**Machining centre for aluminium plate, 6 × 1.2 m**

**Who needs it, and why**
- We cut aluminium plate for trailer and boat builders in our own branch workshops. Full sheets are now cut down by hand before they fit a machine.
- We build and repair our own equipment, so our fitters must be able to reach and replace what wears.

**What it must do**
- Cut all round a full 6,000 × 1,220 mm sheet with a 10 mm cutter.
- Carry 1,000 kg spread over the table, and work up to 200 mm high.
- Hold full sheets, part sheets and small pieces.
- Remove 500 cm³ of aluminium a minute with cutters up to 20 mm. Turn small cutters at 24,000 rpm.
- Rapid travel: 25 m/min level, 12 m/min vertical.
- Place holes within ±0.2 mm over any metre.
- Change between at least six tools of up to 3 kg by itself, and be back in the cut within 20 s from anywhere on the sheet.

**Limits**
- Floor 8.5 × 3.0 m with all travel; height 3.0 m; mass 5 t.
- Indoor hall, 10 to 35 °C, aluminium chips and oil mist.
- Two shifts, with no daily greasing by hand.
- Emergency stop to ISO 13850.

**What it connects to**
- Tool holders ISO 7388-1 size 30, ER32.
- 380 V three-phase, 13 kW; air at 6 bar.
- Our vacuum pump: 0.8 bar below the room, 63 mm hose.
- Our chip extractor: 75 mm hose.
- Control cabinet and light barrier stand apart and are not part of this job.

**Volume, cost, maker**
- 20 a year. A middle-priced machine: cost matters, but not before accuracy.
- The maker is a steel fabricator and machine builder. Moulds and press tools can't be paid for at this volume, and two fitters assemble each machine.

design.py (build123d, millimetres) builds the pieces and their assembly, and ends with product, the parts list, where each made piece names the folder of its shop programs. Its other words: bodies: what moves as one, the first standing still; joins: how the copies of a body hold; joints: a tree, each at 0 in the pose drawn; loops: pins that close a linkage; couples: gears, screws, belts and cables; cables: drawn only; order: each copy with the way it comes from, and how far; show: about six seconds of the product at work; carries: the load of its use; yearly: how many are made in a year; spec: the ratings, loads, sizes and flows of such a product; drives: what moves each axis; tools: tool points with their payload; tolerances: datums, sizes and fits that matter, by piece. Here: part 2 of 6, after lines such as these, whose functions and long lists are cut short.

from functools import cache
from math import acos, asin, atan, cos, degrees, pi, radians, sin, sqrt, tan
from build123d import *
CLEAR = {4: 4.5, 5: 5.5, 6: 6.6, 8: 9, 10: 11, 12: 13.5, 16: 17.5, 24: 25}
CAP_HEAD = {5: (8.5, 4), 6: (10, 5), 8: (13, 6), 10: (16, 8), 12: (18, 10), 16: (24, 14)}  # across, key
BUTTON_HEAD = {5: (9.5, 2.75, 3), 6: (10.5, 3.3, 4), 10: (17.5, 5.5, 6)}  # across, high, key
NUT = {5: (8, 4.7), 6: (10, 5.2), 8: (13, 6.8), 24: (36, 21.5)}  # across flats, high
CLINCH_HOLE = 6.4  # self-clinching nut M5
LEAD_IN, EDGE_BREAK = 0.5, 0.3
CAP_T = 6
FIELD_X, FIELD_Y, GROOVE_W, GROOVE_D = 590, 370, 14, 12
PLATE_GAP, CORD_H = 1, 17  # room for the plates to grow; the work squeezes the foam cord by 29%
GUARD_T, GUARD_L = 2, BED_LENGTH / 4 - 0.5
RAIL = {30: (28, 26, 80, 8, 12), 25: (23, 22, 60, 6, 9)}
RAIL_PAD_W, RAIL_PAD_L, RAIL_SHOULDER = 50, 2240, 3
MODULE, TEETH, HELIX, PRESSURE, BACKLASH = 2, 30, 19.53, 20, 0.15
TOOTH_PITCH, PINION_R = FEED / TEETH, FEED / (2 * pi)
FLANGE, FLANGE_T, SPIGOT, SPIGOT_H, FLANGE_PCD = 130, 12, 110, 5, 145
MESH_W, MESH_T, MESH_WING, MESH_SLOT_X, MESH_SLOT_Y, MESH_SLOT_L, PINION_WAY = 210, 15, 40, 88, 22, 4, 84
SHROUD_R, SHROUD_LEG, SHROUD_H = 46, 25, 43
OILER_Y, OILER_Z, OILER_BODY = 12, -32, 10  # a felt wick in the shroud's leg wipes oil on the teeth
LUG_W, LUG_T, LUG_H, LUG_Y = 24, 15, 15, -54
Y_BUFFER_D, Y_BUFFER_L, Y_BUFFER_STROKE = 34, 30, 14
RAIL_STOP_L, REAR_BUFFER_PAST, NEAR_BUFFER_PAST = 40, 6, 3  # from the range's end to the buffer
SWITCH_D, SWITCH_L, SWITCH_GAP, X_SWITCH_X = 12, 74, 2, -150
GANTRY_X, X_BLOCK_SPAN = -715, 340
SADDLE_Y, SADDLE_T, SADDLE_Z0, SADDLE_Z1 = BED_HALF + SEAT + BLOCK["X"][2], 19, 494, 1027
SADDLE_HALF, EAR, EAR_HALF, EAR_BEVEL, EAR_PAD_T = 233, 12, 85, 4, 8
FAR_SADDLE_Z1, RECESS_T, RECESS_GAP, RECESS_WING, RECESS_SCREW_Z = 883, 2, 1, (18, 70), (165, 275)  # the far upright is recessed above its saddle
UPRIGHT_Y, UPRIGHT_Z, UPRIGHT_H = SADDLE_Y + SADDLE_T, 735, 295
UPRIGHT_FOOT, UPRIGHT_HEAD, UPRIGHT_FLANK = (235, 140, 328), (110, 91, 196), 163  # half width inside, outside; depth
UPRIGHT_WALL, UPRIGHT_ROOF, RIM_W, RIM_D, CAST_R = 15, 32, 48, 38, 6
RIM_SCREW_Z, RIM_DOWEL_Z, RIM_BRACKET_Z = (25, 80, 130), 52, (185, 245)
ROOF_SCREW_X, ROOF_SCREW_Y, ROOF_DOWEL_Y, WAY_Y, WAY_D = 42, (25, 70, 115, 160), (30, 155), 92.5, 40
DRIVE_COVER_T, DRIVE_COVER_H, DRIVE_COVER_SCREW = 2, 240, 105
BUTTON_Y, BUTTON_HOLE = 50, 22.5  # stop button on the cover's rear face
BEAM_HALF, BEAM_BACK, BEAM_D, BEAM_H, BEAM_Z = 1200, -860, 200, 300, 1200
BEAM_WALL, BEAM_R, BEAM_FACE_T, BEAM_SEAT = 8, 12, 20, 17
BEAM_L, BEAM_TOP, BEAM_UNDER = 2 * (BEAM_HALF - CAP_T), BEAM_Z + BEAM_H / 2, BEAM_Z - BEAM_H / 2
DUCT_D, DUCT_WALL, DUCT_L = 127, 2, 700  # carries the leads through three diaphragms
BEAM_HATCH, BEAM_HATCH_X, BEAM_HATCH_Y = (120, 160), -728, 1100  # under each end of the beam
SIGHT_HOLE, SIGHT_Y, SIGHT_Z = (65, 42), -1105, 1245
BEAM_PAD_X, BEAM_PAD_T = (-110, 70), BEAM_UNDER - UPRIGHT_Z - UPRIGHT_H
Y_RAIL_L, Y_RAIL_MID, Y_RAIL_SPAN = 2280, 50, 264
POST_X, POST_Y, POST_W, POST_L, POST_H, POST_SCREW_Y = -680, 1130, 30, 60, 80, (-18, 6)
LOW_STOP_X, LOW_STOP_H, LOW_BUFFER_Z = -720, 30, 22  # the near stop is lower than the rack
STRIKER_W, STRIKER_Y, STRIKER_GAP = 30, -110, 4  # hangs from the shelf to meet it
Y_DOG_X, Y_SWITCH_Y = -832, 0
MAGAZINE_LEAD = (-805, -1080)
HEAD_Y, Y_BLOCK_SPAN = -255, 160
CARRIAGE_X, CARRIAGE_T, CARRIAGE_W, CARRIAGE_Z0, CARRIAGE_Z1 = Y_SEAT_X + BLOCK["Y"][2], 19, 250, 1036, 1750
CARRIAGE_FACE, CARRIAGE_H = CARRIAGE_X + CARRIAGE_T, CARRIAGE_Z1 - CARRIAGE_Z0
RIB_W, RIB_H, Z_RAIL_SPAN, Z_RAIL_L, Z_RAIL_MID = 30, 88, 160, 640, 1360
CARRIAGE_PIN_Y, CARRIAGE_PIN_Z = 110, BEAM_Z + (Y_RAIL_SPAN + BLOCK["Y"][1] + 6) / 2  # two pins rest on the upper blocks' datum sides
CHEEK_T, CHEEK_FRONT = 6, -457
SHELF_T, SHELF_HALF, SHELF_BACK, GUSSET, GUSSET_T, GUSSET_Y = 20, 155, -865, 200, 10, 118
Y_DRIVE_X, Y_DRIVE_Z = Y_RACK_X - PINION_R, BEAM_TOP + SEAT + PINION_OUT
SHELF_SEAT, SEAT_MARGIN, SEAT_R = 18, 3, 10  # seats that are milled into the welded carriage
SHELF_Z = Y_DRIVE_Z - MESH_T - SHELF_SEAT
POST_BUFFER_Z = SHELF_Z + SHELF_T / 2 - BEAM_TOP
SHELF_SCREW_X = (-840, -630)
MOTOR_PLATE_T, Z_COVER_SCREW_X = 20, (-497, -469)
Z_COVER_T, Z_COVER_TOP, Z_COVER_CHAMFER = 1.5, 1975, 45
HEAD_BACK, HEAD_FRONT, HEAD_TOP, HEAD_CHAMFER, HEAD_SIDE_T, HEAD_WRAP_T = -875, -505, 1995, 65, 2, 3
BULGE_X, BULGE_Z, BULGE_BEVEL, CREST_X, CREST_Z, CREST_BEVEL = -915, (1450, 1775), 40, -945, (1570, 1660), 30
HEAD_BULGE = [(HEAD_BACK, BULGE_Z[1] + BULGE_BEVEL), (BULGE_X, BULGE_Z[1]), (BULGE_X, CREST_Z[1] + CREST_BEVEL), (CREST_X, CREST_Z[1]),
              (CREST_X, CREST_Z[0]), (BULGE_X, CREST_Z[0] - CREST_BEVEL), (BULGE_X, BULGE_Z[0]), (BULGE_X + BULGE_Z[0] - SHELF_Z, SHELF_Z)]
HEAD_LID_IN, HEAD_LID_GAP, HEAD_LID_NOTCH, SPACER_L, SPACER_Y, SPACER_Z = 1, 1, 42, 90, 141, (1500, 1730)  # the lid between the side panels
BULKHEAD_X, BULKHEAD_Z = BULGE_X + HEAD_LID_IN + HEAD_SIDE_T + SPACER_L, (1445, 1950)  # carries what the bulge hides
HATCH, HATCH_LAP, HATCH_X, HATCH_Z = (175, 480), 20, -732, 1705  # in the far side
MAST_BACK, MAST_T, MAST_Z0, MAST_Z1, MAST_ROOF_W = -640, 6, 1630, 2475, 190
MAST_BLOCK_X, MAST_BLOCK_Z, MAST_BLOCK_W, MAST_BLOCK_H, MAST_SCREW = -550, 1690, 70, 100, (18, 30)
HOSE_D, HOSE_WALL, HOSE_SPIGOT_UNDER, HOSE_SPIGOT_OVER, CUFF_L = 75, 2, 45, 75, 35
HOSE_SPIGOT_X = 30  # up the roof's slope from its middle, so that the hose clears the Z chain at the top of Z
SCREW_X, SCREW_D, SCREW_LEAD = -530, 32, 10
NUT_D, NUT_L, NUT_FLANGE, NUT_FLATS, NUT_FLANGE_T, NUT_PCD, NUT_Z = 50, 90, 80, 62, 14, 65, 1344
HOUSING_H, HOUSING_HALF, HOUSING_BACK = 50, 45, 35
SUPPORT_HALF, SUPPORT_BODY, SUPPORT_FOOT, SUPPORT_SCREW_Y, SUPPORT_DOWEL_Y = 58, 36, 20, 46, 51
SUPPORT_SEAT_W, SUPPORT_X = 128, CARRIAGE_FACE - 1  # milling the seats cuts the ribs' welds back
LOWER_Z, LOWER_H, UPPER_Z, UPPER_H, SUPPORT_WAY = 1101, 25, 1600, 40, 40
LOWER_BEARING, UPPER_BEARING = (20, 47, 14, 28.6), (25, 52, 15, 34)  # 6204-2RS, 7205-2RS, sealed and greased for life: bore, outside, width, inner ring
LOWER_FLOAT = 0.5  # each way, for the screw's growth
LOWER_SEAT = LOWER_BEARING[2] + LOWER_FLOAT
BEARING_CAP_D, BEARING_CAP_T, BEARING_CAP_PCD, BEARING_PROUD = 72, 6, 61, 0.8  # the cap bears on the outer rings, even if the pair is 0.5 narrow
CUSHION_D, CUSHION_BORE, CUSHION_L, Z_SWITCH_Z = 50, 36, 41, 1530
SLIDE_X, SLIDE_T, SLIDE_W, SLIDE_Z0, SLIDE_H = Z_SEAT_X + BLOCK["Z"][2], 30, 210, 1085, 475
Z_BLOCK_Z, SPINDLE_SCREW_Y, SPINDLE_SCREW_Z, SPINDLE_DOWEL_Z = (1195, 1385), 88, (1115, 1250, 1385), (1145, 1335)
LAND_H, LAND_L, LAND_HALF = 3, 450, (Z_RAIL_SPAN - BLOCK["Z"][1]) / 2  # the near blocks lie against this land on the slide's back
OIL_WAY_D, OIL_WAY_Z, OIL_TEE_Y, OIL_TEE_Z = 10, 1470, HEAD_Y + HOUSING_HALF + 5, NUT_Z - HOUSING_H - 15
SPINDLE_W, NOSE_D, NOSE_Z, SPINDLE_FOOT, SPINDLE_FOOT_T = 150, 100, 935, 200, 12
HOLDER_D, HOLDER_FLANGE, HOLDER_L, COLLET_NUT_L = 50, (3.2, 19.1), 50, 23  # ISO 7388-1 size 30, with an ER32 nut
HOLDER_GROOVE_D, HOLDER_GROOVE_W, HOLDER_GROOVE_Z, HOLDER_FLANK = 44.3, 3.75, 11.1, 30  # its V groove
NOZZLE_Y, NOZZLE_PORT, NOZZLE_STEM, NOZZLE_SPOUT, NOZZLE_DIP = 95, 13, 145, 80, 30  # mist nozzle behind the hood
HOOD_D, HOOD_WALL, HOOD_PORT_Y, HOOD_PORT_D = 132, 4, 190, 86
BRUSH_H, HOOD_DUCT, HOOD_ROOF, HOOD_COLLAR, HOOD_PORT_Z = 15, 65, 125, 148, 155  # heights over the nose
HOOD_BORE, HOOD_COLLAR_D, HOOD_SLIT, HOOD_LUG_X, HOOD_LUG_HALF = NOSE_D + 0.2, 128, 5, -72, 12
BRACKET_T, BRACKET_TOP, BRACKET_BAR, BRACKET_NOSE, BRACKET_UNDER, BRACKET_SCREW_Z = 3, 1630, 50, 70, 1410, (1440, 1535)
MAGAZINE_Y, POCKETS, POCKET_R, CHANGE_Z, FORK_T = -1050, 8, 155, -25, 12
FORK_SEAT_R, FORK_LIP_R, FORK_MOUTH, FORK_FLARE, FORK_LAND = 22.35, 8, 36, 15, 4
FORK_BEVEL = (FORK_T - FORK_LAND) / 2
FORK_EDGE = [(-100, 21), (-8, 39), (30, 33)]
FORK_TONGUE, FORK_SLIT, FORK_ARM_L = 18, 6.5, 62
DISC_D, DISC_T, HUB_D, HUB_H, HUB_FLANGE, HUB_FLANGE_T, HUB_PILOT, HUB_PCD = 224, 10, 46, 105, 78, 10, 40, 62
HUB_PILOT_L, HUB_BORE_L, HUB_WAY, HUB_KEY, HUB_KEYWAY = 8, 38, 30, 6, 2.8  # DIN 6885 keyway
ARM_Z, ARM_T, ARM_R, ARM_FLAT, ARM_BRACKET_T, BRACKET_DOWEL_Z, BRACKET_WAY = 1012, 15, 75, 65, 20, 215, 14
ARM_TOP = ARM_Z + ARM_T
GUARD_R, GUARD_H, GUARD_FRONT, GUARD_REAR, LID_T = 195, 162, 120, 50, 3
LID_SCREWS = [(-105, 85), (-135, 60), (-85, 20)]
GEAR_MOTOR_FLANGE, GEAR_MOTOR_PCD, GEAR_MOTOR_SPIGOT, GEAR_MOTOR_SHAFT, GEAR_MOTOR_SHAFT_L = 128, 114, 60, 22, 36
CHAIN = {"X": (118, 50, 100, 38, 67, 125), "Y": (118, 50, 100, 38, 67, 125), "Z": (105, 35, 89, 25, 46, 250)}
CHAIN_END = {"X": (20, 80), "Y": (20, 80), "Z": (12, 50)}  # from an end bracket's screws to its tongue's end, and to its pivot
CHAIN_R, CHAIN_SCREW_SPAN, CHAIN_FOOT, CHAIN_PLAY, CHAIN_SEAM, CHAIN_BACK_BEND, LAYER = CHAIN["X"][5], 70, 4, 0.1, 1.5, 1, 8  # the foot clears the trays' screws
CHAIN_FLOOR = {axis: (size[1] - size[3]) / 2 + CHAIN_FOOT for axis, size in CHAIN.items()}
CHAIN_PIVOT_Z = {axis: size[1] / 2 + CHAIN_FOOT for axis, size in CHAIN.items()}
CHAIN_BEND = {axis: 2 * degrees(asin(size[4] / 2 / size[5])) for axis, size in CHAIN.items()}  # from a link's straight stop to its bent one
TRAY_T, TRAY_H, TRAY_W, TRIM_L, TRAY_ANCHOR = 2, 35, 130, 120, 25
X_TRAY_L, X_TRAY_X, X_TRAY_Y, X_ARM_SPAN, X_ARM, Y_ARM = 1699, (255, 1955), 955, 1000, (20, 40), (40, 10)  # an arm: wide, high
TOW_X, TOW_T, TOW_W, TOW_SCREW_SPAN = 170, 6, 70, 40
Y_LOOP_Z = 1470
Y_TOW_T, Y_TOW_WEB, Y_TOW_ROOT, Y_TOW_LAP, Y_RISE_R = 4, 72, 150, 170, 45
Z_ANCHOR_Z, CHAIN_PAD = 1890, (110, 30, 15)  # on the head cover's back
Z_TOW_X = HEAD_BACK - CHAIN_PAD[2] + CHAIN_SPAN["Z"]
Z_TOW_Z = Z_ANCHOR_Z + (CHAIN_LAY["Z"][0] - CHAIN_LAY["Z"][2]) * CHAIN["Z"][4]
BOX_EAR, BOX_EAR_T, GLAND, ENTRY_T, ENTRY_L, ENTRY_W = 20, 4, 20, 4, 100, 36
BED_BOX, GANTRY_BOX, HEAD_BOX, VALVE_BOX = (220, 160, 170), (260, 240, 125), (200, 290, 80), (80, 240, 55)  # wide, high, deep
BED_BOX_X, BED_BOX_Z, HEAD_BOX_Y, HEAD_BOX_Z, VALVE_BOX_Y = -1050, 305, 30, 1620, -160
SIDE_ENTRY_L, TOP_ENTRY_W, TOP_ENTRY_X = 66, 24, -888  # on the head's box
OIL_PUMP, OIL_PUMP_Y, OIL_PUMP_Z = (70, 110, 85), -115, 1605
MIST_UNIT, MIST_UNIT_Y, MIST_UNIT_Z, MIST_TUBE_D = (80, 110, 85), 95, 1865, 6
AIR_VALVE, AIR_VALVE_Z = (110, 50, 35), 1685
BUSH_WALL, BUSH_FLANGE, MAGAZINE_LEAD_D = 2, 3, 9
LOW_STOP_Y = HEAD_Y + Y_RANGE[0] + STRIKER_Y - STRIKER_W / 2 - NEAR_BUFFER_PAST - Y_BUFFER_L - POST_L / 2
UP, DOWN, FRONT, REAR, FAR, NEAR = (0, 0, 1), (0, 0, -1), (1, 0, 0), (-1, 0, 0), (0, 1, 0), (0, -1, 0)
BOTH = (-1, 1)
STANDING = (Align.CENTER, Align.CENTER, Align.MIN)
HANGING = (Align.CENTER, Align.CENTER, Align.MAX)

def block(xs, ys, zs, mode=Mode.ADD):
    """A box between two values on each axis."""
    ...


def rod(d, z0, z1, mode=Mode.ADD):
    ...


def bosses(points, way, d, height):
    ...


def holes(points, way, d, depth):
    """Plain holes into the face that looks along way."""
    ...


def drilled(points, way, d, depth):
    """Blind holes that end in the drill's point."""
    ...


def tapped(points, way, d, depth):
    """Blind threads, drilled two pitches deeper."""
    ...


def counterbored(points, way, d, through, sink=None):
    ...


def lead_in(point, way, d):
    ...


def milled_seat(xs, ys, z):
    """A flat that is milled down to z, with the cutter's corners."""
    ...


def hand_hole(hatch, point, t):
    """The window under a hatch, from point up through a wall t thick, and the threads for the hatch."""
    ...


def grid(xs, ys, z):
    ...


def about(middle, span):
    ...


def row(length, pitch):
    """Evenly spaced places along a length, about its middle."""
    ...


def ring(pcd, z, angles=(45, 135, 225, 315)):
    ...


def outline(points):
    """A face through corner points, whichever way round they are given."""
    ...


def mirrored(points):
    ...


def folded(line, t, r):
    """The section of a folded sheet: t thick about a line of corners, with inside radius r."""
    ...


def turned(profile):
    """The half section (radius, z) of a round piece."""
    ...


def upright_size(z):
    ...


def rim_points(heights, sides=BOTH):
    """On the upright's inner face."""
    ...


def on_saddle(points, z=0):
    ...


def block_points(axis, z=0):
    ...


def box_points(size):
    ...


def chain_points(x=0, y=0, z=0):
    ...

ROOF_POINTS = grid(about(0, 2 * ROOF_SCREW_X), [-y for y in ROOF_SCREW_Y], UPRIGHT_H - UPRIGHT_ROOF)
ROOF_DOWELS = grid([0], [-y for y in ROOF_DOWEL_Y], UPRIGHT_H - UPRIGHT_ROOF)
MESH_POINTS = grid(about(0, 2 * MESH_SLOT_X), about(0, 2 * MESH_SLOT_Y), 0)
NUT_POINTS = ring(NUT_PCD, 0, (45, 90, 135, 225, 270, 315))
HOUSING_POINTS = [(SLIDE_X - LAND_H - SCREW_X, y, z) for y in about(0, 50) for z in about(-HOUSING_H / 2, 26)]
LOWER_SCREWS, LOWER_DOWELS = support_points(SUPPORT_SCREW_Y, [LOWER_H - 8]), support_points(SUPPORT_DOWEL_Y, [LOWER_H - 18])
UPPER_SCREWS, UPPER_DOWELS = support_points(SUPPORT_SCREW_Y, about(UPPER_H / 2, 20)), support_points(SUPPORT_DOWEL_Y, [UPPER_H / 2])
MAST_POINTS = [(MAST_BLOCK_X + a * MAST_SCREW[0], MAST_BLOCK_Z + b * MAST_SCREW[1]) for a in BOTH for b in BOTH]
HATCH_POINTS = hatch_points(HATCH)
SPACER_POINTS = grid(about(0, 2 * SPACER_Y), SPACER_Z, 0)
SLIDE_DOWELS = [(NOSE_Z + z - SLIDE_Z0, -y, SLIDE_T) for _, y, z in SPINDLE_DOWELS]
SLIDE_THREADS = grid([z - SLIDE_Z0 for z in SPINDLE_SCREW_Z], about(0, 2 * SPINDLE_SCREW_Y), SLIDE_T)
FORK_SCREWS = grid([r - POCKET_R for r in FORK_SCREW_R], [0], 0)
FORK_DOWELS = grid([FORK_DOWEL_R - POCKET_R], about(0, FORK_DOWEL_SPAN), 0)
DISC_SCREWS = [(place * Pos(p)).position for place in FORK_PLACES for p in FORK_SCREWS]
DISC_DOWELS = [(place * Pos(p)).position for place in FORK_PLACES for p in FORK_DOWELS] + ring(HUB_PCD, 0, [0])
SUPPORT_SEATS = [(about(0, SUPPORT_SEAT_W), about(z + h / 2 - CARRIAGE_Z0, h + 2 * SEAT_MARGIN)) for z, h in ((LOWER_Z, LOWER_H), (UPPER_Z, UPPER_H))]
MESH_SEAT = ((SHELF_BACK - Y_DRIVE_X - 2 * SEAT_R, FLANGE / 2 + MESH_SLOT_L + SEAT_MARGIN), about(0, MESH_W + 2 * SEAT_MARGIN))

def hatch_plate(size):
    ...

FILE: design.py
def upright_outside(z, past):
    inner, outer, depth = upright_size(z)
    with BuildSketch() as section:
        add(outline(mirrored([(inner, past), (inner, -UPRIGHT_FLANK), (outer, -depth)])))
        fillet(section.vertices().filter_by(lambda v: v.Y < 0), CAST_R)
    return Pos(0, 0, z) * section.sketch


def upright_inside(z, past=30):
    inner, outer, depth = upright_size(z)
    wall = UPRIGHT_WALL
    with BuildSketch() as section:
        add(outline(mirrored([(inner - RIM_W, past), (inner - RIM_W, -RIM_D), (inner - wall, -2 * RIM_D), (inner - wall, 4 - UPRIGHT_FLANK), (outer - 9, wall - depth)])))
        fillet(section.vertices().filter_by(lambda v: v.Y < 0), CAST_R)
    return Pos(0, 0, z) * section.sketch


def upright_casting(height, stock):
    """A faceted shell, open below and toward the table."""
    with BuildPart() as room:
        loft([upright_inside(z) for z in (-1, UPRIGHT_H - UPRIGHT_ROOF)], ruled=True)
        fillet(room.edges().group_by(Axis.Z)[-1].filter_by(lambda e: e.center().Y < 20), CAST_R - 2)
    with BuildPart() as casting:
        loft([upright_outside(z, stock) for z in (0, height)], ruled=True)
        add(room.part, mode=Mode.SUBTRACT)
    return casting.part


def make_upright():
    with BuildPart() as upright:
        add(upright_casting(UPRIGHT_H, 0))
        tapped(rim_points(RIM_SCREW_Z + RIM_BRACKET_Z), FAR, 12, 22)
        tapped(rim_points(RECESS_SCREW_Z), FAR, 5, 10)
        holes(rim_points([RIM_DOWEL_Z]), FAR, 10, 20)
        drilled(rim_points([RIM_DOWEL_Z]), FAR, 9.8, 22)
        holes(ROOF_POINTS, DOWN, CLEAR[16], UPRIGHT_ROOF)
        holes(ROOF_DOWELS, DOWN, 10, UPRIGHT_ROOF)
        holes([(0, -WAY_Y, UPRIGHT_H)], UP, WAY_D, UPRIGHT_ROOF)
    return upright.part


def make_drive_cover():
    inner, outer, depth = UPRIGHT_FOOT
    half, t = SADDLE_HALF + DRIVE_COVER_T / 2, DRIVE_COVER_T
    with BuildPart() as cover:
        extrude(folded(mirrored([(half, SADDLE_T), (half, -UPRIGHT_FLANK), (outer - t / 2, t / 2 - depth)]), t, t), DRIVE_COVER_H / 2, both=True)
        block(about(0, 2 * inner), (-2, SADDLE_T), about(0, 2 * EAR_HALF + 4), Mode.SUBTRACT)
        holes([(inner, SADDLE_T / 2, z) for z in about(0, 2 * DRIVE_COVER_SCREW)], FRONT, 6.5, 2 * inner)
        holes([(-inner, -BUTTON_Y, 0)], REAR, BUTTON_HOLE, t)
    return cover.part


def make_mesh_plate():
    """Carries a gearbox on z = 0; the slots let the jack screws push the pinion into the rack."""
    half = FLANGE / 2 + 1
    with BuildPart() as plate:
        with BuildSketch():
            add(outline(mirrored([(half, -half), (half, -MESH_WING), (MESH_W / 2, -MESH_WING), (MESH_W / 2, MESH_WING), (half, half)])))
            fillet(vertices(), 4)
            with Locations(MESH_POINTS):
                SlotCenterToCenter(MESH_SLOT_L, CLEAR[8], rotation=90, mode=Mode.SUBTRACT)
        extrude(amount=-MESH_T)
        holes([(0, 0, 0)], UP, SPIGOT, MESH_T)  # gearbox spigot 110 H7
        lead_in((0, 0, 0), UP, SPIGOT)
        counterbored(ring(FLANGE_PCD, -MESH_T), DOWN, 8, MESH_T)
    return plate.part


def make_jack_lug():
    with BuildPart() as lug:
        Box(LUG_W, LUG_T, LUG_H, align=STANDING)
        holes([(0, LUG_T / 2, LUG_H / 2)], FAR, 8, LUG_T)
    return lug.part


def rolled_u(r, legs, height):
    """Half a turn of sheet under z = 0, with a straight leg along +y at each end."""
    with BuildPart() as band:
        with BuildSketch():
            Circle(r)
            Circle(r - GUARD_T, mode=Mode.SUBTRACT)
            Rectangle(2 * r, r, align=(Align.CENTER, Align.MAX), mode=Mode.INTERSECT)
            for side, length in zip(BOTH, legs):
                with Locations((side * (r - GUARD_T / 2), length / 2)):
                    Rectangle(GUARD_T, length)
        extrude(amount=-height)
    return band.part


def make_pinion_shroud():
    """Keeps fingers and chips out of the mesh; its legs end 5 from the rack."""
    with BuildPart() as shroud:
        add(rolled_u(SHROUD_R, (SHROUD_LEG, SHROUD_LEG), SHROUD_H))
        holes([(SHROUD_R, OILER_Y, OILER_Z)], FRONT, CLINCH_HOLE, GUARD_T)
    return shroud.part


def make_tow_bracket():
    """Reaches out from the far saddle's lower edge, z = 0, to the X chain's moving end."""
    reach = X_TRAY_Y - SADDLE_Y - SADDLE_T / 2
    with BuildPart() as bracket:
        block(about(0, TOW_W), (-SADDLE_T, reach + CHAIN["X"][2] / 2), (-TOW_T, 0))
        fillet(bracket.edges().filter_by(Axis.Z), 8)
        holes(grid(about(0, TOW_SCREW_SPAN), [0], 0), UP, CLEAR[8], TOW_T)
        holes(chain_points(y=reach), UP, 6, TOW_T)
    return bracket.part


def make_beam_channel():
    """The beam's back, top and bottom; the origin is the middle of the back's outer face."""
    t, half = BEAM_WALL, BEAM_H / 2
    with BuildPart() as channel:
        extrude(Plane.XZ * folded([(BEAM_D, half - t / 2), (t / 2, half - t / 2), (t / 2, t / 2 - half), (BEAM_D, t / 2 - half)], t, BEAM_R), BEAM_L / 2, both=True)
        holes(grid([GANTRY_X - BEAM_BACK], about(0, 2 * (UPRIGHT_Y + WAY_Y)), -half), DOWN, WAY_D, t)
        holes([(MAGAZINE_LEAD[0] - BEAM_BACK, MAGAZINE_LEAD[1], -half)], DOWN, MAGAZINE_LEAD_D + 2 * BUSH_WALL, t)
        holes([(0, 0, 0)], REAR, 130, t)
        holes([(0, y, z) for z, y, _ in box_points(GANTRY_BOX)], REAR, 6, t)
        holes([(POST_X - BEAM_BACK, POST_Y - y, half) for y in POST_SCREW_Y], UP, 8, t)
        holes([(LOW_STOP_X - BEAM_BACK, LOW_STOP_Y + y, half) for y in POST_SCREW_Y], UP, 8, t)
        for side in BOTH:
            hand_hole(BEAM_HATCH, (BEAM_HATCH_X - BEAM_BACK, side * BEAM_HATCH_Y, -half), t)
    return channel.part


def make_beam_face():
    with BuildPart() as face:
        Box(BEAM_L, BEAM_H, BEAM_FACE_T, align=STANDING)
        for side in BOTH:  # seats of two size 30 rails
            block(about(0, BEAM_L), (side * (Y_RAIL_SPAN - RAIL[30][0]) / 2, side * BEAM_H / 2), (BEAM_SEAT, BEAM_FACE_T), Mode.SUBTRACT)
        along = face.edges().filter_by(Axis.X)
        chamfer(along.group_by(Axis.Y)[0] + along.group_by(Axis.Y)[-1] + face.edges().group_by(Axis.Z)[-1], EDGE_BREAK)
        holes(grid([Y_RAIL_MID + x for x in row(Y_RAIL_L, RAIL[30][2])], about(0, Y_RAIL_SPAN), BEAM_SEAT), UP, 8, BEAM_SEAT)
        with BuildSketch(), Locations((SIGHT_Y, SIGHT_Z - BEAM_Z)):
            SlotOverall(*SIGHT_HOLE, rotation=90)
        extrude(amount=BEAM_FACE_T, mode=Mode.SUBTRACT)
    return face.part


def make_beam_diaphragm():
    half, clip = BEAM_H / 2 - BEAM_WALL, 15
    with BuildPart() as plate:
        extrude(outline([(BEAM_WALL + clip, -half), (BEAM_D, -half), (BEAM_D, half), (BEAM_WALL + clip, half), (BEAM_WALL, half - clip), (BEAM_WALL, clip - half)]), BEAM_WALL)
        holes([(BEAM_D / 2, 0, 0)], DOWN, DUCT_D + 0.4, BEAM_WALL)
    return plate.part


def make_lead_duct():
    with BuildPart() as duct:
        Cylinder(DUCT_D / 2, DUCT_L)
        Hole(DUCT_D / 2 - DUCT_WALL)
    return duct.part


def make_beam_cap():
    with BuildPart() as cap:
        with BuildSketch():
            Rectangle(BEAM_D + BEAM_SEAT, BEAM_H, align=(Align.MIN, Align.CENTER))
            fillet(vertices().group_by(Axis.X)[0], BEAM_R + BEAM_WALL)
            with Locations((90, 0)):
                Circle(11, mode=Mode.SUBTRACT)
            with Locations((BEAM_D - 6, 0)):
                SlotOverall(230, 10, rotation=90, mode=Mode.SUBTRACT)
        extrude(amount=CAP_T)
    return cap.part


def make_beam_pad():
    """Both pads are faced to one plane, z = 0, in the set-up in which the welded beam gets its rail seats."""
    with BuildPart() as pad:
        block(BEAM_PAD_X, (0, -2 * WAY_Y), (0, BEAM_PAD_T))
        holes([(x, y, 0) for x, y, _ in ROOF_POINTS], DOWN, 16, BEAM_PAD_T)
        holes([(x, y, 0) for x, y, _ in ROOF_DOWELS], DOWN, 10, BEAM_PAD_T)
        holes([(0, -WAY_Y, 0)], DOWN, WAY_D, BEAM_PAD_T)
    return pad.part


def beam_stop(high, buffer_z):
    with BuildPart() as stop:
        Box(POST_W, POST_L, high, align=STANDING)
        counterbored(grid([0], POST_SCREW_Y, high), UP, 8, high)
        tapped([(0, POST_L / 2, buffer_z)], FAR, 6, 11)
    return stop.part


def make_stop_post():
    return beam_stop(POST_H, POST_BUFFER_Z)


def make_low_stop():
    return beam_stop(LOW_STOP_H, LOW_BUFFER_Z)


# ======== Carriage


def make_carriage_plate():
    """Lies on the Y blocks with z = 0; y is the height over its lower edge."""
    def at(points, z):
        return [(y, z + h - CARRIAGE_Z0, 0) for _, y, h in points]

    with BuildPart() as plate:
        block(about(0, CARRIAGE_W), (0, CARRIAGE_H), (0, CARRIAGE_T))
        holes([(a + x, b + y, 0) for a, b, _ in grid(about(0, Y_BLOCK_SPAN), about(BEAM_Z - CARRIAGE_Z0, Y_RAIL_SPAN), 0) for x, y, _ in block_points("Y")], DOWN, CLEAR[8], CARRIAGE_T)
        holes(at(LOWER_SCREWS, LOWER_Z) + at(UPPER_SCREWS, UPPER_Z), DOWN, 8, CARRIAGE_T)
        holes(at(LOWER_DOWELS, LOWER_Z) + at(UPPER_DOWELS, UPPER_Z), DOWN, 6, CARRIAGE_T)
        holes([(0, Z_SWITCH_Z - CARRIAGE_Z0, 0)], DOWN, SWITCH_D, CARRIAGE_T)
        holes([(x, AIR_VALVE_Z - CARRIAGE_Z0 + y, 0) for x, y, _ in box_points(AIR_VALVE)], DOWN, 5, CARRIAGE_T)
        holes(grid(about(0, 2 * CARRIAGE_PIN_Y), [CARRIAGE_PIN_Z - CARRIAGE_Z0], 0), DOWN, 6, CARRIAGE_T)
        for xs, ys in SUPPORT_SEATS:
            milled_seat(xs, ys, SUPPORT_X - CARRIAGE_X)
    return plate.part


def make_rail_rib():
    """Seat and shoulder for a size 25 rail; x is the height over the carriage's lower edge."""
    with BuildPart() as rib:
        block((0, CARRIAGE_H), about(0, RIB_W), (0, RIB_H))
        block((0, CARRIAGE_H), (-RIB_W / 2, -RAIL[25][0] / 2), (0, RIB_H + RAIL_SHOULDER))
        tapped(grid([Z_RAIL_MID - CARRIAGE_Z0 + x for x in row(Z_RAIL_L, RAIL[25][2])], [0], RIB_H), UP, 6, 15)
    return rib.part


def make_cheek():
    """Welded from outside only, so that no bead lies under the Y blocks' washers."""
    with BuildPart() as cheek:
        block((0, CHEEK_FRONT - CARRIAGE_FACE), (0, CARRIAGE_H), (0, CHEEK_T))
    return cheek.part


def make_shelf():
    """Reaches back over the beam; the origin is under the Y pinion's axis."""
    with BuildPart() as shelf:
        block((SHELF_BACK - Y_DRIVE_X, CARRIAGE_X - Y_DRIVE_X), about(0, 2 * SHELF_HALF), (0, SHELF_T))
        milled_seat(*MESH_SEAT, SHELF_SEAT)
        holes([(0, 0, 0)], DOWN, PINION_WAY, SHELF_T)
        holes([(y, x, 0) for x, y, _ in MESH_POINTS], DOWN, 8, SHELF_T)
        holes([(Y_DOG_X - Y_DRIVE_X, Y_SWITCH_Y, 0)], DOWN, SWITCH_D, SHELF_T)
        block(about(CARRIAGE_X - Y_DRIVE_X, 36), about(0, 20), (0, SHELF_T), Mode.SUBTRACT)  # way for the oil tube
        for side in BOTH:
            tapped(grid([x - Y_DRIVE_X for x in SHELF_SCREW_X], [side * SHELF_HALF], SHELF_T / 2), (0, side, 0), 5, 12)
    return shelf.part


def make_striker():
    with BuildPart() as striker:
        Box(STRIKER_W, STRIKER_W, SHELF_Z - BEAM_TOP - STRIKER_GAP, align=HANGING)
    return striker.part


def make_y_tow_bracket():
    """Welded under the shelf; the origin is on its top, between the screws of the Y chain's moving end."""
    t, drop = Y_TOW_T, SHELF_Z - Y_LOOP_Z + CHAIN_PIVOT_Z["Y"]
    with BuildPart() as bracket:
        extrude(Plane.XZ * folded([(-TRAY_W / 2, -t / 2), (Y_TOW_WEB, -t / 2), (Y_TOW_WEB, drop - t / 2), (Y_TOW_ROOT, drop - t / 2)], t, t), TOW_W / 2, both=True)
        block((Y_TOW_WEB + 5 * t, Y_TOW_ROOT), (-TOW_W / 2 - Y_TOW_LAP, 0), (drop - t, drop))
        holes(grid(about(0, CHAIN_SCREW_SPAN), [0], 0), UP, CLEAR[6], t)
    return bracket.part


def make_gusset():
    with BuildPart() as gusset:
        extrude(outline([(0, 0), (0, GUSSET), (-15, GUSSET), (-GUSSET, 15), (-GUSSET, 0)]), GUSSET_T)
    return gusset.part


def make_z_motor_plate():
    with BuildPart() as plate:
        block((CARRIAGE_X - SCREW_X, CHEEK_FRONT - SCREW_X), about(0, CARRIAGE_W), (-MOTOR_PLATE_T, 0))
        fillet(plate.edges().filter_by(Axis.Z).group_by(Axis.X)[-1], 3)
        holes([(0, 0, 0)], UP, SPIGOT, MOTOR_PLATE_T)  # servo spigot 110 H7
        lead_in((0, 0, 0), UP, SPIGOT)
        holes(ring(FLANGE_PCD, 0), UP, 8, MOTOR_PLATE_T)
        for side in BOTH:
            tapped(grid([x - SCREW_X for x in Z_COVER_SCREW_X], [side * CARRIAGE_W / 2], -MOTOR_PLATE_T / 2), (0, side, 0), 5, 12)
    return plate.part


def make_mast_block():
    with BuildPart() as spacer:
        Box(MAST_BLOCK_W, MAST_BLOCK_H, SHELF_HALF - CARRIAGE_W / 2)
        with GridLocations(2 * MAST_SCREW[0], 2 * MAST_SCREW[1], 2, 2):
            Hole(8 / 2)
    return spacer.part


def support_outline():
    back, body = SUPPORT_X - SCREW_X, SUPPORT_BODY
    return outline([(x, y) for y, x in mirrored([(SUPPORT_HALF, back), (SUPPORT_HALF, back + SUPPORT_FOOT), (body, back + SUPPORT_FOOT), (body, body)])])


def make_lower_support():
    with BuildPart() as support:
        extrude(support_outline(), LOWER_H)
        holes([(0, 0, 0)], DOWN, SUPPORT_WAY, LOWER_H)
        holes([(0, 0, 0)], DOWN, LOWER_BEARING[1], LOWER_SEAT + LOWER_FLOAT)  # 6204, H7
        tapped(ring(BEARING_CAP_PCD, 0), DOWN, 5, 13)
        lead_in((0, 0, 0), DOWN, LOWER_BEARING[1])
        holes(LOWER_SCREWS, FRONT, CLEAR[8], SUPPORT_FOOT)
        holes(LOWER_DOWELS, FRONT, 6, SUPPORT_FOOT)
    return support.part


def make_upper_support():
    top = UPPER_H - BEARING_PROUD
    with BuildPart() as support:
        extrude(support_outline(), top)
        holes([(0, 0, top)], UP, SUPPORT_WAY, top)
        holes([(0, 0, UPPER_H)], UP, UPPER_BEARING[1], 2 * UPPER_BEARING[2])  # two 7205, H7
        lead_in((0, 0, top), UP, UPPER_BEARING[1])
        tapped(ring(BEARING_CAP_PCD, top), UP, 5, 13)
        holes(UPPER_SCREWS, FRONT, CLEAR[8], SUPPORT_FOOT)
        holes(UPPER_DOWELS, FRONT, 6, SUPPORT_FOOT)
    return support.part


def make_bearing_cap():
    with BuildPart() as cap:
        rod(BEARING_CAP_D, 0, BEARING_CAP_T)
        holes([(0, 0, 0)], DOWN, SUPPORT_WAY + 2, BEARING_CAP_T)
        holes(ring(BEARING_CAP_PCD, 0), DOWN, CLEAR[5], BEARING_CAP_T)
    return cap.part


def make_nut_housing():
    with BuildPart() as housing:
        block((-HOUSING_BACK, SLIDE_X - LAND_H - SCREW_X), about(0, 2 * HOUSING_HALF), (-HOUSING_H, 0))
        holes([(0, 0, 0)], UP, NUT_D, HOUSING_H)  # DIN 69051 nut 32 x 10, H7
        lead_in((0, 0, 0), UP, NUT_D)
        tapped(NUT_POINTS, UP, 8, 15)
        tapped(HOUSING_POINTS, FRONT, 8, 18)
    return housing.part


def make_z_cover():
    """Hood over the Z motor; the origin is the middle of its front's lower edge, inside."""
    t, half, depth = Z_COVER_T, CARRIAGE_W / 2, CHEEK_FRONT - CARRIAGE_X
    top = Z_COVER_TOP - CARRIAGE_Z1
    knee = top - Z_COVER_CHAMFER
    with BuildPart() as cover:
        extrude(folded([(-depth, -half - t / 2), (t / 2, -half - t / 2), (t / 2, half + t / 2), (-depth, half + t / 2)], t, t), top)
        extrude(Plane.XZ * outline([(t, knee - 8), (-3 * t, knee - 8), (-3 * t, knee + 3 * t), (-Z_COVER_CHAMFER, top), (t, top)]), half + t, both=True, mode=Mode.SUBTRACT)
        extrude(Plane.XZ * folded([(t / 2, knee - 8), (t / 2, knee - t / 2), (t / 2 - Z_COVER_CHAMFER, top - t / 2), (-Z_COVER_CHAMFER - 30, top - t / 2)], t, t), half - t - 0.5, both=True)
        holes([(x - CHEEK_FRONT, half + t, MOTOR_PLATE_T / 2) for x in Z_COVER_SCREW_X], FAR, 6.5, 2 * (half + t))
    return cover.part


def make_head_cover_side():
    """One panel over the drives and the bulge; the origin is under the cover's back, at the shelf's underside."""
    edge = [(HEAD_FRONT, SHELF_Z), (HEAD_FRONT, HEAD_TOP), (HEAD_BACK + HEAD_CHAMFER, HEAD_TOP), (HEAD_BACK, HEAD_TOP - HEAD_CHAMFER), *HEAD_BULGE]
    with BuildPart() as side:
        extrude(outline([(x - HEAD_BACK, z - SHELF_Z) for x, z in edge]), HEAD_SIDE_T)
        holes(grid([x - HEAD_BACK for x in SHELF_SCREW_X], [SHELF_T / 2], 0), DOWN, 6.5, HEAD_SIDE_T)
        holes([(x - HEAD_BACK, z - SHELF_Z, 0) for x, z in MAST_POINTS], DOWN, 10.5, HEAD_SIDE_T)
    return side.part


def make_head_cover_far_side():
    """The Y servo, the plugs and the mist unit are reached through its window."""
    x0, y0 = HATCH_X - HEAD_BACK, HATCH_Z - SHELF_Z
    with BuildPart() as side:
        add(make_head_cover_side())
        with BuildSketch():
            with Locations((x0, y0)):
                RectangleRounded(*(size - 2 * HATCH_LAP for size in HATCH), 10)
            with Locations((BULKHEAD_X - HEAD_BOX[2] / 2 - HEAD_BACK, HEAD_BOX_Z - SHELF_Z)):  # for the Y chain's leads
                RectangleRounded(SIDE_ENTRY_L + 10, ENTRY_W + 20, 10)
            with Locations((POST_X - HEAD_BACK, SHELF_T / 2)):  # the buffer meets the shelf
                Rectangle(Y_BUFFER_D + Y_BUFFER_STROKE, Y_BUFFER_D + Y_BUFFER_STROKE)
        extrude(amount=HEAD_SIDE_T, mode=Mode.SUBTRACT)
        holes([(x0 + x, y0 + y, 0) for x, y, _ in HATCH_POINTS], DOWN, CLINCH_HOLE, HEAD_SIDE_T)
    return side.part


def make_head_hatch():
    return hatch_plate(HATCH)


def make_head_cover_back():
    """The roof, and the back down to the bulge."""
    t, wide, high, low = HEAD_WRAP_T, HEAD_FRONT - HEAD_BACK, HEAD_TOP - SHELF_Z, HEAD_BULGE[0][1] + 2 * HEAD_LID_GAP - SHELF_Z
    with BuildPart() as wrap:
        extrude(Plane.XZ * folded([(t / 2, low), (t / 2, high - HEAD_CHAMFER - t / 4), (HEAD_CHAMFER + t / 4, high - t / 2), (wide, high - t / 2)], t, t), SHELF_HALF, both=True)
    return wrap.part


def make_head_bulkhead():
    """Welded between the side panels; x runs across the head, y is the height over the floor. The jack screws are reached under it."""
    t = HEAD_WRAP_T
    with BuildPart() as bulkhead:
        block(about(0, 2 * SHELF_HALF), BULKHEAD_Z, (0, t))
        for size, x0, y0 in ((HEAD_BOX, HEAD_BOX_Y, HEAD_BOX_Z), (OIL_PUMP, OIL_PUMP_Y, OIL_PUMP_Z), (MIST_UNIT, MIST_UNIT_Y, MIST_UNIT_Z)):
            holes([(x0 + x, y0 + y, 0) for x, y, _ in box_points(size)], DOWN, CLINCH_HOLE, t)
        holes(SPACER_POINTS, DOWN, CLINCH_HOLE, t)
        holes([(OIL_PUMP_Y, OIL_PUMP_Z, 0)], DOWN, 30, t)
        with BuildSketch(), Locations((HEAD_BOX_Y, HEAD_BOX_Z)):  # cable window behind the terminal box
            RectangleRounded(HEAD_BOX[0] - 30, HEAD_BOX[1] - 20, 10)
        extrude(amount=t, mode=Mode.SUBTRACT)
    return bulkhead.part


def make_head_lid():
    """Follows the bulge between the side panels, and comes off for the terminals and the oil pump; x and z are the machine's."""
    t = HEAD_SIDE_T
    with BuildPart() as lid:
        extrude(Plane.XZ * folded([(x + HEAD_LID_IN + t / 2, z) for x, z in HEAD_BULGE], t, t), SHELF_HALF - HEAD_LID_GAP, both=True)
        with Locations(Pos(HEAD_BACK, 0, HEAD_BULGE[0][1]) * Rot(0, -45, 0)):  # the Z chain's leads pass here
            Box(2 * HEAD_LID_NOTCH, CHAIN["Z"][0], 4 * t, mode=Mode.SUBTRACT)
        holes([(BULGE_X, y, z) for y, z, _ in SPACER_POINTS], REAR, 6.5, HEAD_LID_IN + t)
    return lid.part


def make_z_anchor_pad():
    with BuildPart() as pad:
        Box(*CHAIN_PAD, align=STANDING)
        holes(grid(about(0, CHAIN_SCREW_SPAN), [0], 0), DOWN, 6, CHAIN_PAD[2])
    return pad.part


def make_mast_leg():
    wide, high = HEAD_FRONT - MAST_BACK, MAST_Z1 - MAST_Z0
    with BuildPart() as leg:
        extrude(outline([(0, 0), (wide, 0), (wide, high + wide), (0, high)]), MAST_T)
        holes([(x - MAST_BACK, z - MAST_Z0, 0) for x, z in MAST_POINTS], DOWN, CLEAR[8], MAST_T)
    return leg.part


def make_mast_roof():
    with BuildPart() as roof:
        Box(MAST_ROOF_W, 2 * (SHELF_HALF + HEAD_SIDE_T + MAST_T), MAST_T, align=STANDING)
        holes([(HOSE_SPIGOT_X, 0, 0)], DOWN, HOSE_D + 0.4, MAST_T)
    return roof.part


def make_hose_spigot():
    with BuildPart() as spigot:
        rod(HOSE_D, -HOSE_SPIGOT_UNDER, HOSE_SPIGOT_OVER)  # takes a 75 extraction hose at each end
        Hole(HOSE_D / 2 - HOSE_WALL)
    return spigot.part

# ======== Slide


def make_slide_plate():
    """Lies on the Z blocks with z = 0; x is the height over its lower edge."""
    with BuildPart() as slide:
        block((0, SLIDE_H), about(0, SLIDE_W), (0, SLIDE_T))
        block((0, LAND_L), (1 - LAND_HALF, LAND_HALF), (-LAND_H, 0))
        counterbored([(z - SLIDE_Z0 + x, middle + y, SLIDE_T) for z in Z_BLOCK_Z for middle in about(0, Z_RAIL_SPAN) for x, y, _ in block_points("Z")], UP, 6, SLIDE_T)
        counterbored([(NUT_Z + z - SLIDE_Z0, y, SLIDE_T) for _, y, z in HOUSING_POINTS], UP, 8, SLIDE_T + LAND_H)
        holes(SLIDE_THREADS + SLIDE_DOWELS, UP, 8, SLIDE_T)
        holes([(OIL_WAY_Z - SLIDE_Z0, -SPINDLE_SCREW_Y, SLIDE_T)], UP, OIL_WAY_D, SLIDE_T)
        tapped([(0, -NOZZLE_Y, SLIDE_T / 2)], REAR, 8, 16)
        for side in BOTH:
            tapped(grid([z - SLIDE_Z0 for z in BRACKET_SCREW_Z], [side * SLIDE_W / 2], SLIDE_T / 2), (0, side, 0), 6, 16)
    return slide.part


def make_z_tow_bar():
    """Stands across the spindle's top, in front of the Z chain's moving end; the origin is between that end's screws."""
    with BuildPart() as bar:
        block(about(0, SLIDE_W + 2 * BRACKET_T), (BRACKET_TOP - BRACKET_BAR - Z_TOW_Z, BRACKET_TOP - Z_TOW_Z), (0, BRACKET_T))
        holes(grid(about(0, CHAIN_SCREW_SPAN), [0], 0), DOWN, CLEAR[6], BRACKET_T)
    return bar.part


def make_z_tow_cheek():
    """Rises from the slide's edge to the tow bar; the origin is over the slide's back, level with the bar's top."""
    long, drop, heel = Z_TOW_X - SLIDE_X, BRACKET_TOP - BRACKET_UNDER, BRACKET_TOP - SLIDE_Z0 - SLIDE_H
    with BuildPart() as cheek:
        extrude(outline([(0, -heel), (0, -drop), (SLIDE_T, -drop), (long, -BRACKET_BAR), (long, 0), (long - BRACKET_NOSE, 0)]), BRACKET_T)
        holes([(SLIDE_T / 2, z - BRACKET_TOP, 0) for z in BRACKET_SCREW_Z], DOWN, 7.5, BRACKET_T)
    return cheek.part


def duct_outline(wall):
    big, small = HOOD_D / 2 - wall, HOOD_PORT_D / 2 - wall
    lean = (big - small) / HOOD_PORT_Y
    flat = sqrt(1 - lean**2)
    with BuildSketch() as section:
        with BuildLine():
            nose = ThreePointArc((-big * flat, big * lean), (0, -big), (big * flat, big * lean))
            port = ThreePointArc((small * flat, HOOD_PORT_Y + small * lean), (0, HOOD_PORT_Y + small), (-small * flat, HOOD_PORT_Y + small * lean))
            Line(nose @ 1, port @ 0)
            Line(port @ 1, nose @ 0)
        make_face()
    return section.sketch


def make_dust_hood():
    """Clamps on the spindle's nose; z = 0 is the nose's face."""
    w, lug_z = HOOD_WALL, (HOOD_ROOF + HOOD_COLLAR) / 2 + 1
    with BuildPart() as hood:
        rod(HOOD_D, BRUSH_H, HOOD_DUCT)
        extrude(Pos(0, 0, HOOD_DUCT) * duct_outline(0), HOOD_ROOF - HOOD_DUCT)
        rod(HOOD_COLLAR_D, HOOD_ROOF, HOOD_COLLAR)
        block((HOOD_LUG_X - 8, 0), about(0, 2 * HOOD_LUG_HALF), (HOOD_ROOF + 2, HOOD_COLLAR))
        bosses([(0, HOOD_PORT_Y, HOOD_ROOF)], UP, HOOD_PORT_D, HOOD_PORT_Z - HOOD_ROOF)
        bosses([(0, HOOD_PORT_Y, HOOD_PORT_Z)], UP, HOSE_D, CUFF_L)  # 75 hose
        rod(HOOD_D - 2 * w, BRUSH_H, HOOD_DUCT + w, Mode.SUBTRACT)
        extrude(Pos(0, 0, HOOD_DUCT + w) * duct_outline(w), HOOD_ROOF - HOOD_DUCT - 2 * w, mode=Mode.SUBTRACT)
        rod(HOOD_BORE, HOOD_ROOF - w, HOOD_COLLAR, Mode.SUBTRACT)
        rod(NOSE_D + 1, HOOD_ROOF - w, HOOD_ROOF + 2, Mode.SUBTRACT)  # only the slit collar touches the nose
        lead_in((0, 0, HOOD_COLLAR), UP, HOOD_BORE)
        holes([(0, HOOD_PORT_Y, HOOD_ROOF - w)], DOWN, HOSE_D - 2 * w, 100)
        block((-HOOD_D, 0), about(0, HOOD_SLIT), (HOOD_ROOF, HOOD_COLLAR), Mode.SUBTRACT)  # the collar's slits
        block((-HOOD_D, -15), about(0, HOOD_D), (HOOD_ROOF, HOOD_ROOF + 2), Mode.SUBTRACT)
        holes([(HOOD_LUG_X, HOOD_LUG_HALF, lug_z)], FAR, CLEAR[5], 2 * HOOD_LUG_HALF)
    return hood.part


# ======== Tool magazine


def make_magazine_bracket():
    """Dowelled to the near saddle plate and bolted through it to both rims of the upright; y is the height over the floor."""
    with BuildPart() as bracket:
        extrude(outline([(-165, 895), (175, 895), (245, 1000), (245, ARM_TOP), (-110, ARM_TOP)]), ARM_BRACKET_T)
        holes(on_saddle(rim_points(RIM_BRACKET_Z)), DOWN, CLEAR[12], ARM_BRACKET_T)
        holes(on_saddle(rim_points([BRACKET_DOWEL_Z])), DOWN, 10, ARM_BRACKET_T)
    return bracket.part


def make_magazine_arm():
    """The origin is the carousel's axis, on the arm's top."""
    root = -SADDLE_Y - MAGAZINE_Y
    with BuildPart() as arm:
        with BuildSketch():
            Circle(ARM_R)
            with Locations((0, ARM_FLAT + ARM_R)):  # the hood stays clear when the near buffer is squeezed flat
                Rectangle(2 * ARM_R, 2 * ARM_R, mode=Mode.SUBTRACT)
            add(outline([(-125, root), (-235, root), (-235, 150), (-50, -50), (0, 0), (-60, 40)]))
        extrude(amount=-ARM_T)
        holes([(0, 0, 0)], UP, GEAR_MOTOR_SPIGOT, ARM_T)
        lead_in((0, 0, 0), UP, GEAR_MOTOR_SPIGOT)
        holes(ring(GEAR_MOTOR_PCD, 0, (0, 90, 180, 270)), UP, 6, ARM_T)
        holes([(x, y, 0) for x, y in LID_SCREWS], UP, 5, ARM_T)
    return arm.part


def make_magazine_lid():
    with BuildPart() as lid:
        with BuildSketch():
            with BuildLine():
                rim = ThreePointArc((-GUARD_R, 0), (0, -GUARD_R), (GUARD_R, 0))
                Polyline(rim @ 1, (GUARD_R, GUARD_FRONT), (GUARD_FRONT - GUARD_REAR - GUARD_R, GUARD_FRONT), (-GUARD_R, GUARD_REAR), rim @ 0)
            make_face()
            with Locations((0, POCKET_R - NEAR_BUFFER_PAST - Y_BUFFER_STROKE)):  # the hood comes in here
                Circle(HOOD_D / 2 + 10, mode=Mode.SUBTRACT)
            Rectangle(ARM_R, GUARD_FRONT, align=(Align.CENTER, Align.MIN), mode=Mode.SUBTRACT)
            Circle(GEAR_MOTOR_FLANGE / 2 + 1, mode=Mode.SUBTRACT)
        extrude(amount=LID_T)
        holes([(x, y, 0) for x, y in LID_SCREWS], DOWN, CLEAR[5], LID_T)
    return lid.part


def make_magazine_guard():
    return rolled_u(GUARD_R, (GUARD_REAR, GUARD_FRONT), GUARD_H)


def make_magazine_hub():
    """Keyed on the gear motor's shaft, and drawn up against its shoulder by the end screw."""
    r, flange, pilot, c = HUB_D / 2, HUB_FLANGE / 2, HUB_PILOT / 2 - 0.02, LEAD_IN
    with BuildPart() as hub:
        revolve(turned([(0, -HUB_PILOT_L), (pilot - c, -HUB_PILOT_L), (pilot, c - HUB_PILOT_L), (pilot, 0), (flange, 0), (flange, HUB_FLANGE_T),
                        (r, HUB_FLANGE_T), (r, HUB_H - c), (r - c, HUB_H), (0, HUB_H)]))
        holes([(0, 0, HUB_H)], UP, GEAR_MOTOR_SHAFT, HUB_BORE_L)
        rod(HUB_WAY, -HUB_PILOT_L, HUB_H - HUB_BORE_L, Mode.SUBTRACT)
        block((0, GEAR_MOTOR_SHAFT / 2 + HUB_KEYWAY), about(0, HUB_KEY), (0, HUB_H), Mode.SUBTRACT)
        holes(ring(HUB_PCD, 0), DOWN, 6, HUB_FLANGE_T)
        holes(ring(HUB_PCD, 0, [0]), DOWN, 5, HUB_FLANGE_T)  # dowel
    return hub.part


def make_magazine_disc():
    with BuildPart() as disc:
        rod(DISC_D, -DISC_T, 0)
        holes([(0, 0, 0)], UP, HUB_PILOT, DISC_T)
        holes(ring(HUB_PCD, 0), UP, CLEAR[6], DISC_T)
        holes(DISC_SCREWS + DISC_DOWELS, UP, 5, DISC_T)
    return disc.part


def fork_pocket(grow):
    """Seat, lips and flared mouth, grow wider than the rib's crest."""
    wrap = degrees(acos((FORK_MOUTH / 2 + FORK_LIP_R) / (FORK_SEAT_R + FORK_LIP_R)))
    with BuildSketch() as pocket:
        with BuildLine():
            seat = CenterArc((0, 0), FORK_SEAT_R + grow, 180, -90 - wrap)
            lip = JernArc(seat @ 1, seat % 1, FORK_LIP_R - grow, wrap + FORK_FLARE)
            mouth = PolarLine(lip @ 1, HOLDER_D / 2, FORK_FLARE) @ 1
            mirror(about=Plane.XZ)
            Line(mouth, (mouth.X, -mouth.Y))
        make_face()
    return pocket.sketch


def fork_blank(stock=0):
    """Two spring arms beside a stiff tongue."""
    half = FORK_TONGUE / 2
    with BuildPart() as blank:
        with BuildSketch():
            add(outline(FORK_EDGE + [(x, -y) for x, y in FORK_EDGE[::-1]]))
            for side in BOTH:
                add(outline([(x, side * y) for x, y in ((-FORK_ARM_L, half), (0, half), (0, FORK_SEAT_R), (-FORK_ARM_L, half + FORK_SLIT))]), mode=Mode.SUBTRACT)
                with Locations((-FORK_ARM_L, side * (half + FORK_SLIT / 2))):
                    Circle(FORK_SLIT / 2, mode=Mode.SUBTRACT)
        extrude(amount=FORK_T)
        extrude(fork_pocket(-stock), FORK_T, dir=UP, mode=Mode.SUBTRACT)
    return blank.part


def make_tool_fork():
    """Its V rib lies in the groove of an ISO 7388-1 size 30 holder; the origin is the holder's axis, the mouth looks along +x.

    The seat closes 31 degrees past the holder's middle on each side. The arms spring open only while it passes the lips, so they don't creep.
    """
    flank = FORK_BEVEL / tan(radians(HOLDER_FLANK))
    with BuildPart() as fork:
        add(fork_blank())
        for face, crest in ((0, FORK_BEVEL), (FORK_T, FORK_T - FORK_BEVEL)):
            loft([Pos(0, 0, face) * fork_pocket(flank), Pos(0, 0, crest) * fork_pocket(0)], ruled=True, mode=Mode.SUBTRACT)
        holes(FORK_SCREWS, DOWN, CLEAR[5], FORK_T)
        holes(FORK_DOWELS, DOWN, 5, FORK_T)
    return fork.part


# ======== Bought parts


def hex_socket(key, z, depth):
    with BuildSketch() as socket:
        RegularPolygon(key / 2, 6, major_radius=False)
    extrude(Pos(0, 0, z) * socket.sketch, -depth, mode=Mode.SUBTRACT)


@cache
def make_screw(name):
    """A standard screw by its name, such as ISO4762 M8x25."""
    kind, size = name.split()
    d, length = map(int, size[1:].split("x"))
    with BuildPart() as screw:
        rod(d, -length, 0)
        chamfer(screw.edges().sort_by(Axis.Z)[0], 0.6)
        if kind == "ISO4762":
            rod(CAP_HEAD[d][0], 0, d)
            hex_socket(CAP_HEAD[d][1], d, 0.55 * d)
        elif kind == "ISO7380":
            across, high, key = BUTTON_HEAD[d]
            revolve(turned([(0, 0), (across / 2, 0), (across / 2 - 0.5, 0.4 * high), (0.65 * key, high), (0, high)]))
            hex_socket(key, high, 0.6 * high)
        elif kind == "ISO4026":
            hex_socket(d / 2, 0, d / 2)
    return screw.part


def make_nut(d):
    with BuildPart() as nut:
        with BuildSketch():
            RegularPolygon(NUT[d][0] / 2, 6, major_radius=False)
            Circle(d / 2, mode=Mode.SUBTRACT)
        extrude(amount=NUT[d][1])
    return nut.part


def make_clinch_nut():
    with BuildPart() as nut:
        rod(8.7, 0, 2)
        rod(CLINCH_HOLE, -0.9, 0)
        rod(5, -0.9, 2, Mode.SUBTRACT)
    return nut.part


def make_cord(length):
    with BuildPart() as cord:
        Box(length, GROOVE_W, CORD_H, align=STANDING)
    return cord.part


def make_edge_trim():
    """Grips the floor of a tray that lies toward +x, where the chain slides on."""
    with BuildPart() as trim:
        block((-3, 10), about(0, TRIM_L), (-3, TRAY_T + 3))
        fillet(trim.edges().filter_by(Axis.Y).group_by(Axis.X)[0], 3)
        block((0, 10), about(0, TRIM_L), (0, TRAY_T), Mode.SUBTRACT)
    return trim.part


def chain_sides(axis, xs):
    wide, high, inside = CHAIN[axis][:3]
    for side in BOTH:
        block(xs, (side * inside / 2, side * wide / 2), about(0, high))


def chain_pivot(axis, x, root, studs):
    """Half-thick plates from root to a pivot at x: the inner pair with studs, or the outer pair with their holes."""
    wide, high, inside = CHAIN[axis][:3]
    seam, stud = (wide + inside) / 4, 0.4 * high
    y0, y1 = (inside / 2 + CHAIN_PLAY, seam) if studs else (seam + CHAIN_PLAY, wide / 2)
    for side in BOTH:
        block((x, root), (side * y0, side * y1), about(0, high))
        bosses([(x, side * y0, 0)], (0, side, 0), high, y1 - y0)
        if studs:
            bosses([(x, side * y1, 0)], (0, side, 0), stud, wide / 2 - y1)
        else:
            holes([(x, side * y1, 0)], (0, side, 0), stud + 2 * CHAIN_PLAY, y1 - y0)


def make_chain_link(axis):
    """A closed link, from its holes at the origin to its studs along +x; it bends toward +z. The stops inside its side plates are left out."""
    _, high, inside, room, pitch, _ = CHAIN[axis]
    root, short = (high + CHAIN_SEAM) / 2, CHAIN_SEAM + high * tan(radians(CHAIN_BEND[axis] / 2))
    with BuildPart() as link:
        chain_sides(axis, (root, pitch - root))
        block(about(pitch / 2, pitch - CHAIN_SEAM), about(0, inside), (-high / 2, -room / 2))
        block(about(pitch / 2, pitch - short), about(0, inside), (room / 2, high / 2))
        chain_pivot(axis, 0, root, False)
        chain_pivot(axis, pitch, pitch - root, True)
    return link.part


def make_chain_end(axis, studs):
    """Screwed down on z = 0 by its tongue, to whose comb the leads are tied; the links go on along +x."""
    (wide, high, _, room, _, _), (tongue, reach) = CHAIN[axis], CHAIN_END[axis]
    root = reach - (high + CHAIN_SEAM) / 2
    with BuildPart() as mouth:
        block((tongue, root), about(0, wide), (room / 2, high / 2))
        chain_sides(axis, (tongue, root))
        chain_pivot(axis, reach, root, studs)
    with BuildPart() as bracket:
        block((-tongue, root), about(0, wide), (0, CHAIN_FLOOR[axis]))
        add(Pos(0, 0, CHAIN_PIVOT_Z[axis]) * mouth.part)
        holes(chain_points(), DOWN, CLEAR[6], CHAIN_FLOOR[axis])
    return bracket.part


def make_spacer():
    with BuildPart() as spacer:
        with BuildSketch():
            RegularPolygon(5, 6, major_radius=False)
        extrude(amount=SPACER_L)
        rod(5, -8, 0)
        holes([(0, 0, SPACER_L)], UP, 5, 12)
    return spacer.part


def make_sight_plug():
    with BuildPart() as plug:
        for rim, depth in ((0, -10), (4, 2)):
            with BuildSketch():
                SlotOverall(*(size + rim for size in SIGHT_HOLE), rotation=90)
            extrude(amount=depth)
    return plug.part


def make_oiler():
    """Screwed into a shroud's leg, z = 0; the wick ends on the tips of the pinion's teeth."""
    with BuildPart() as oiler:
        Box(OILER_BODY, OILER_BODY, OILER_BODY, align=STANDING)
        rod(5, -6, 0)
        rod(4, sqrt((PINION_R + MODULE) ** 2 - (OILER_Y - 2) ** 2) - SHROUD_R, 0)
    return oiler.part
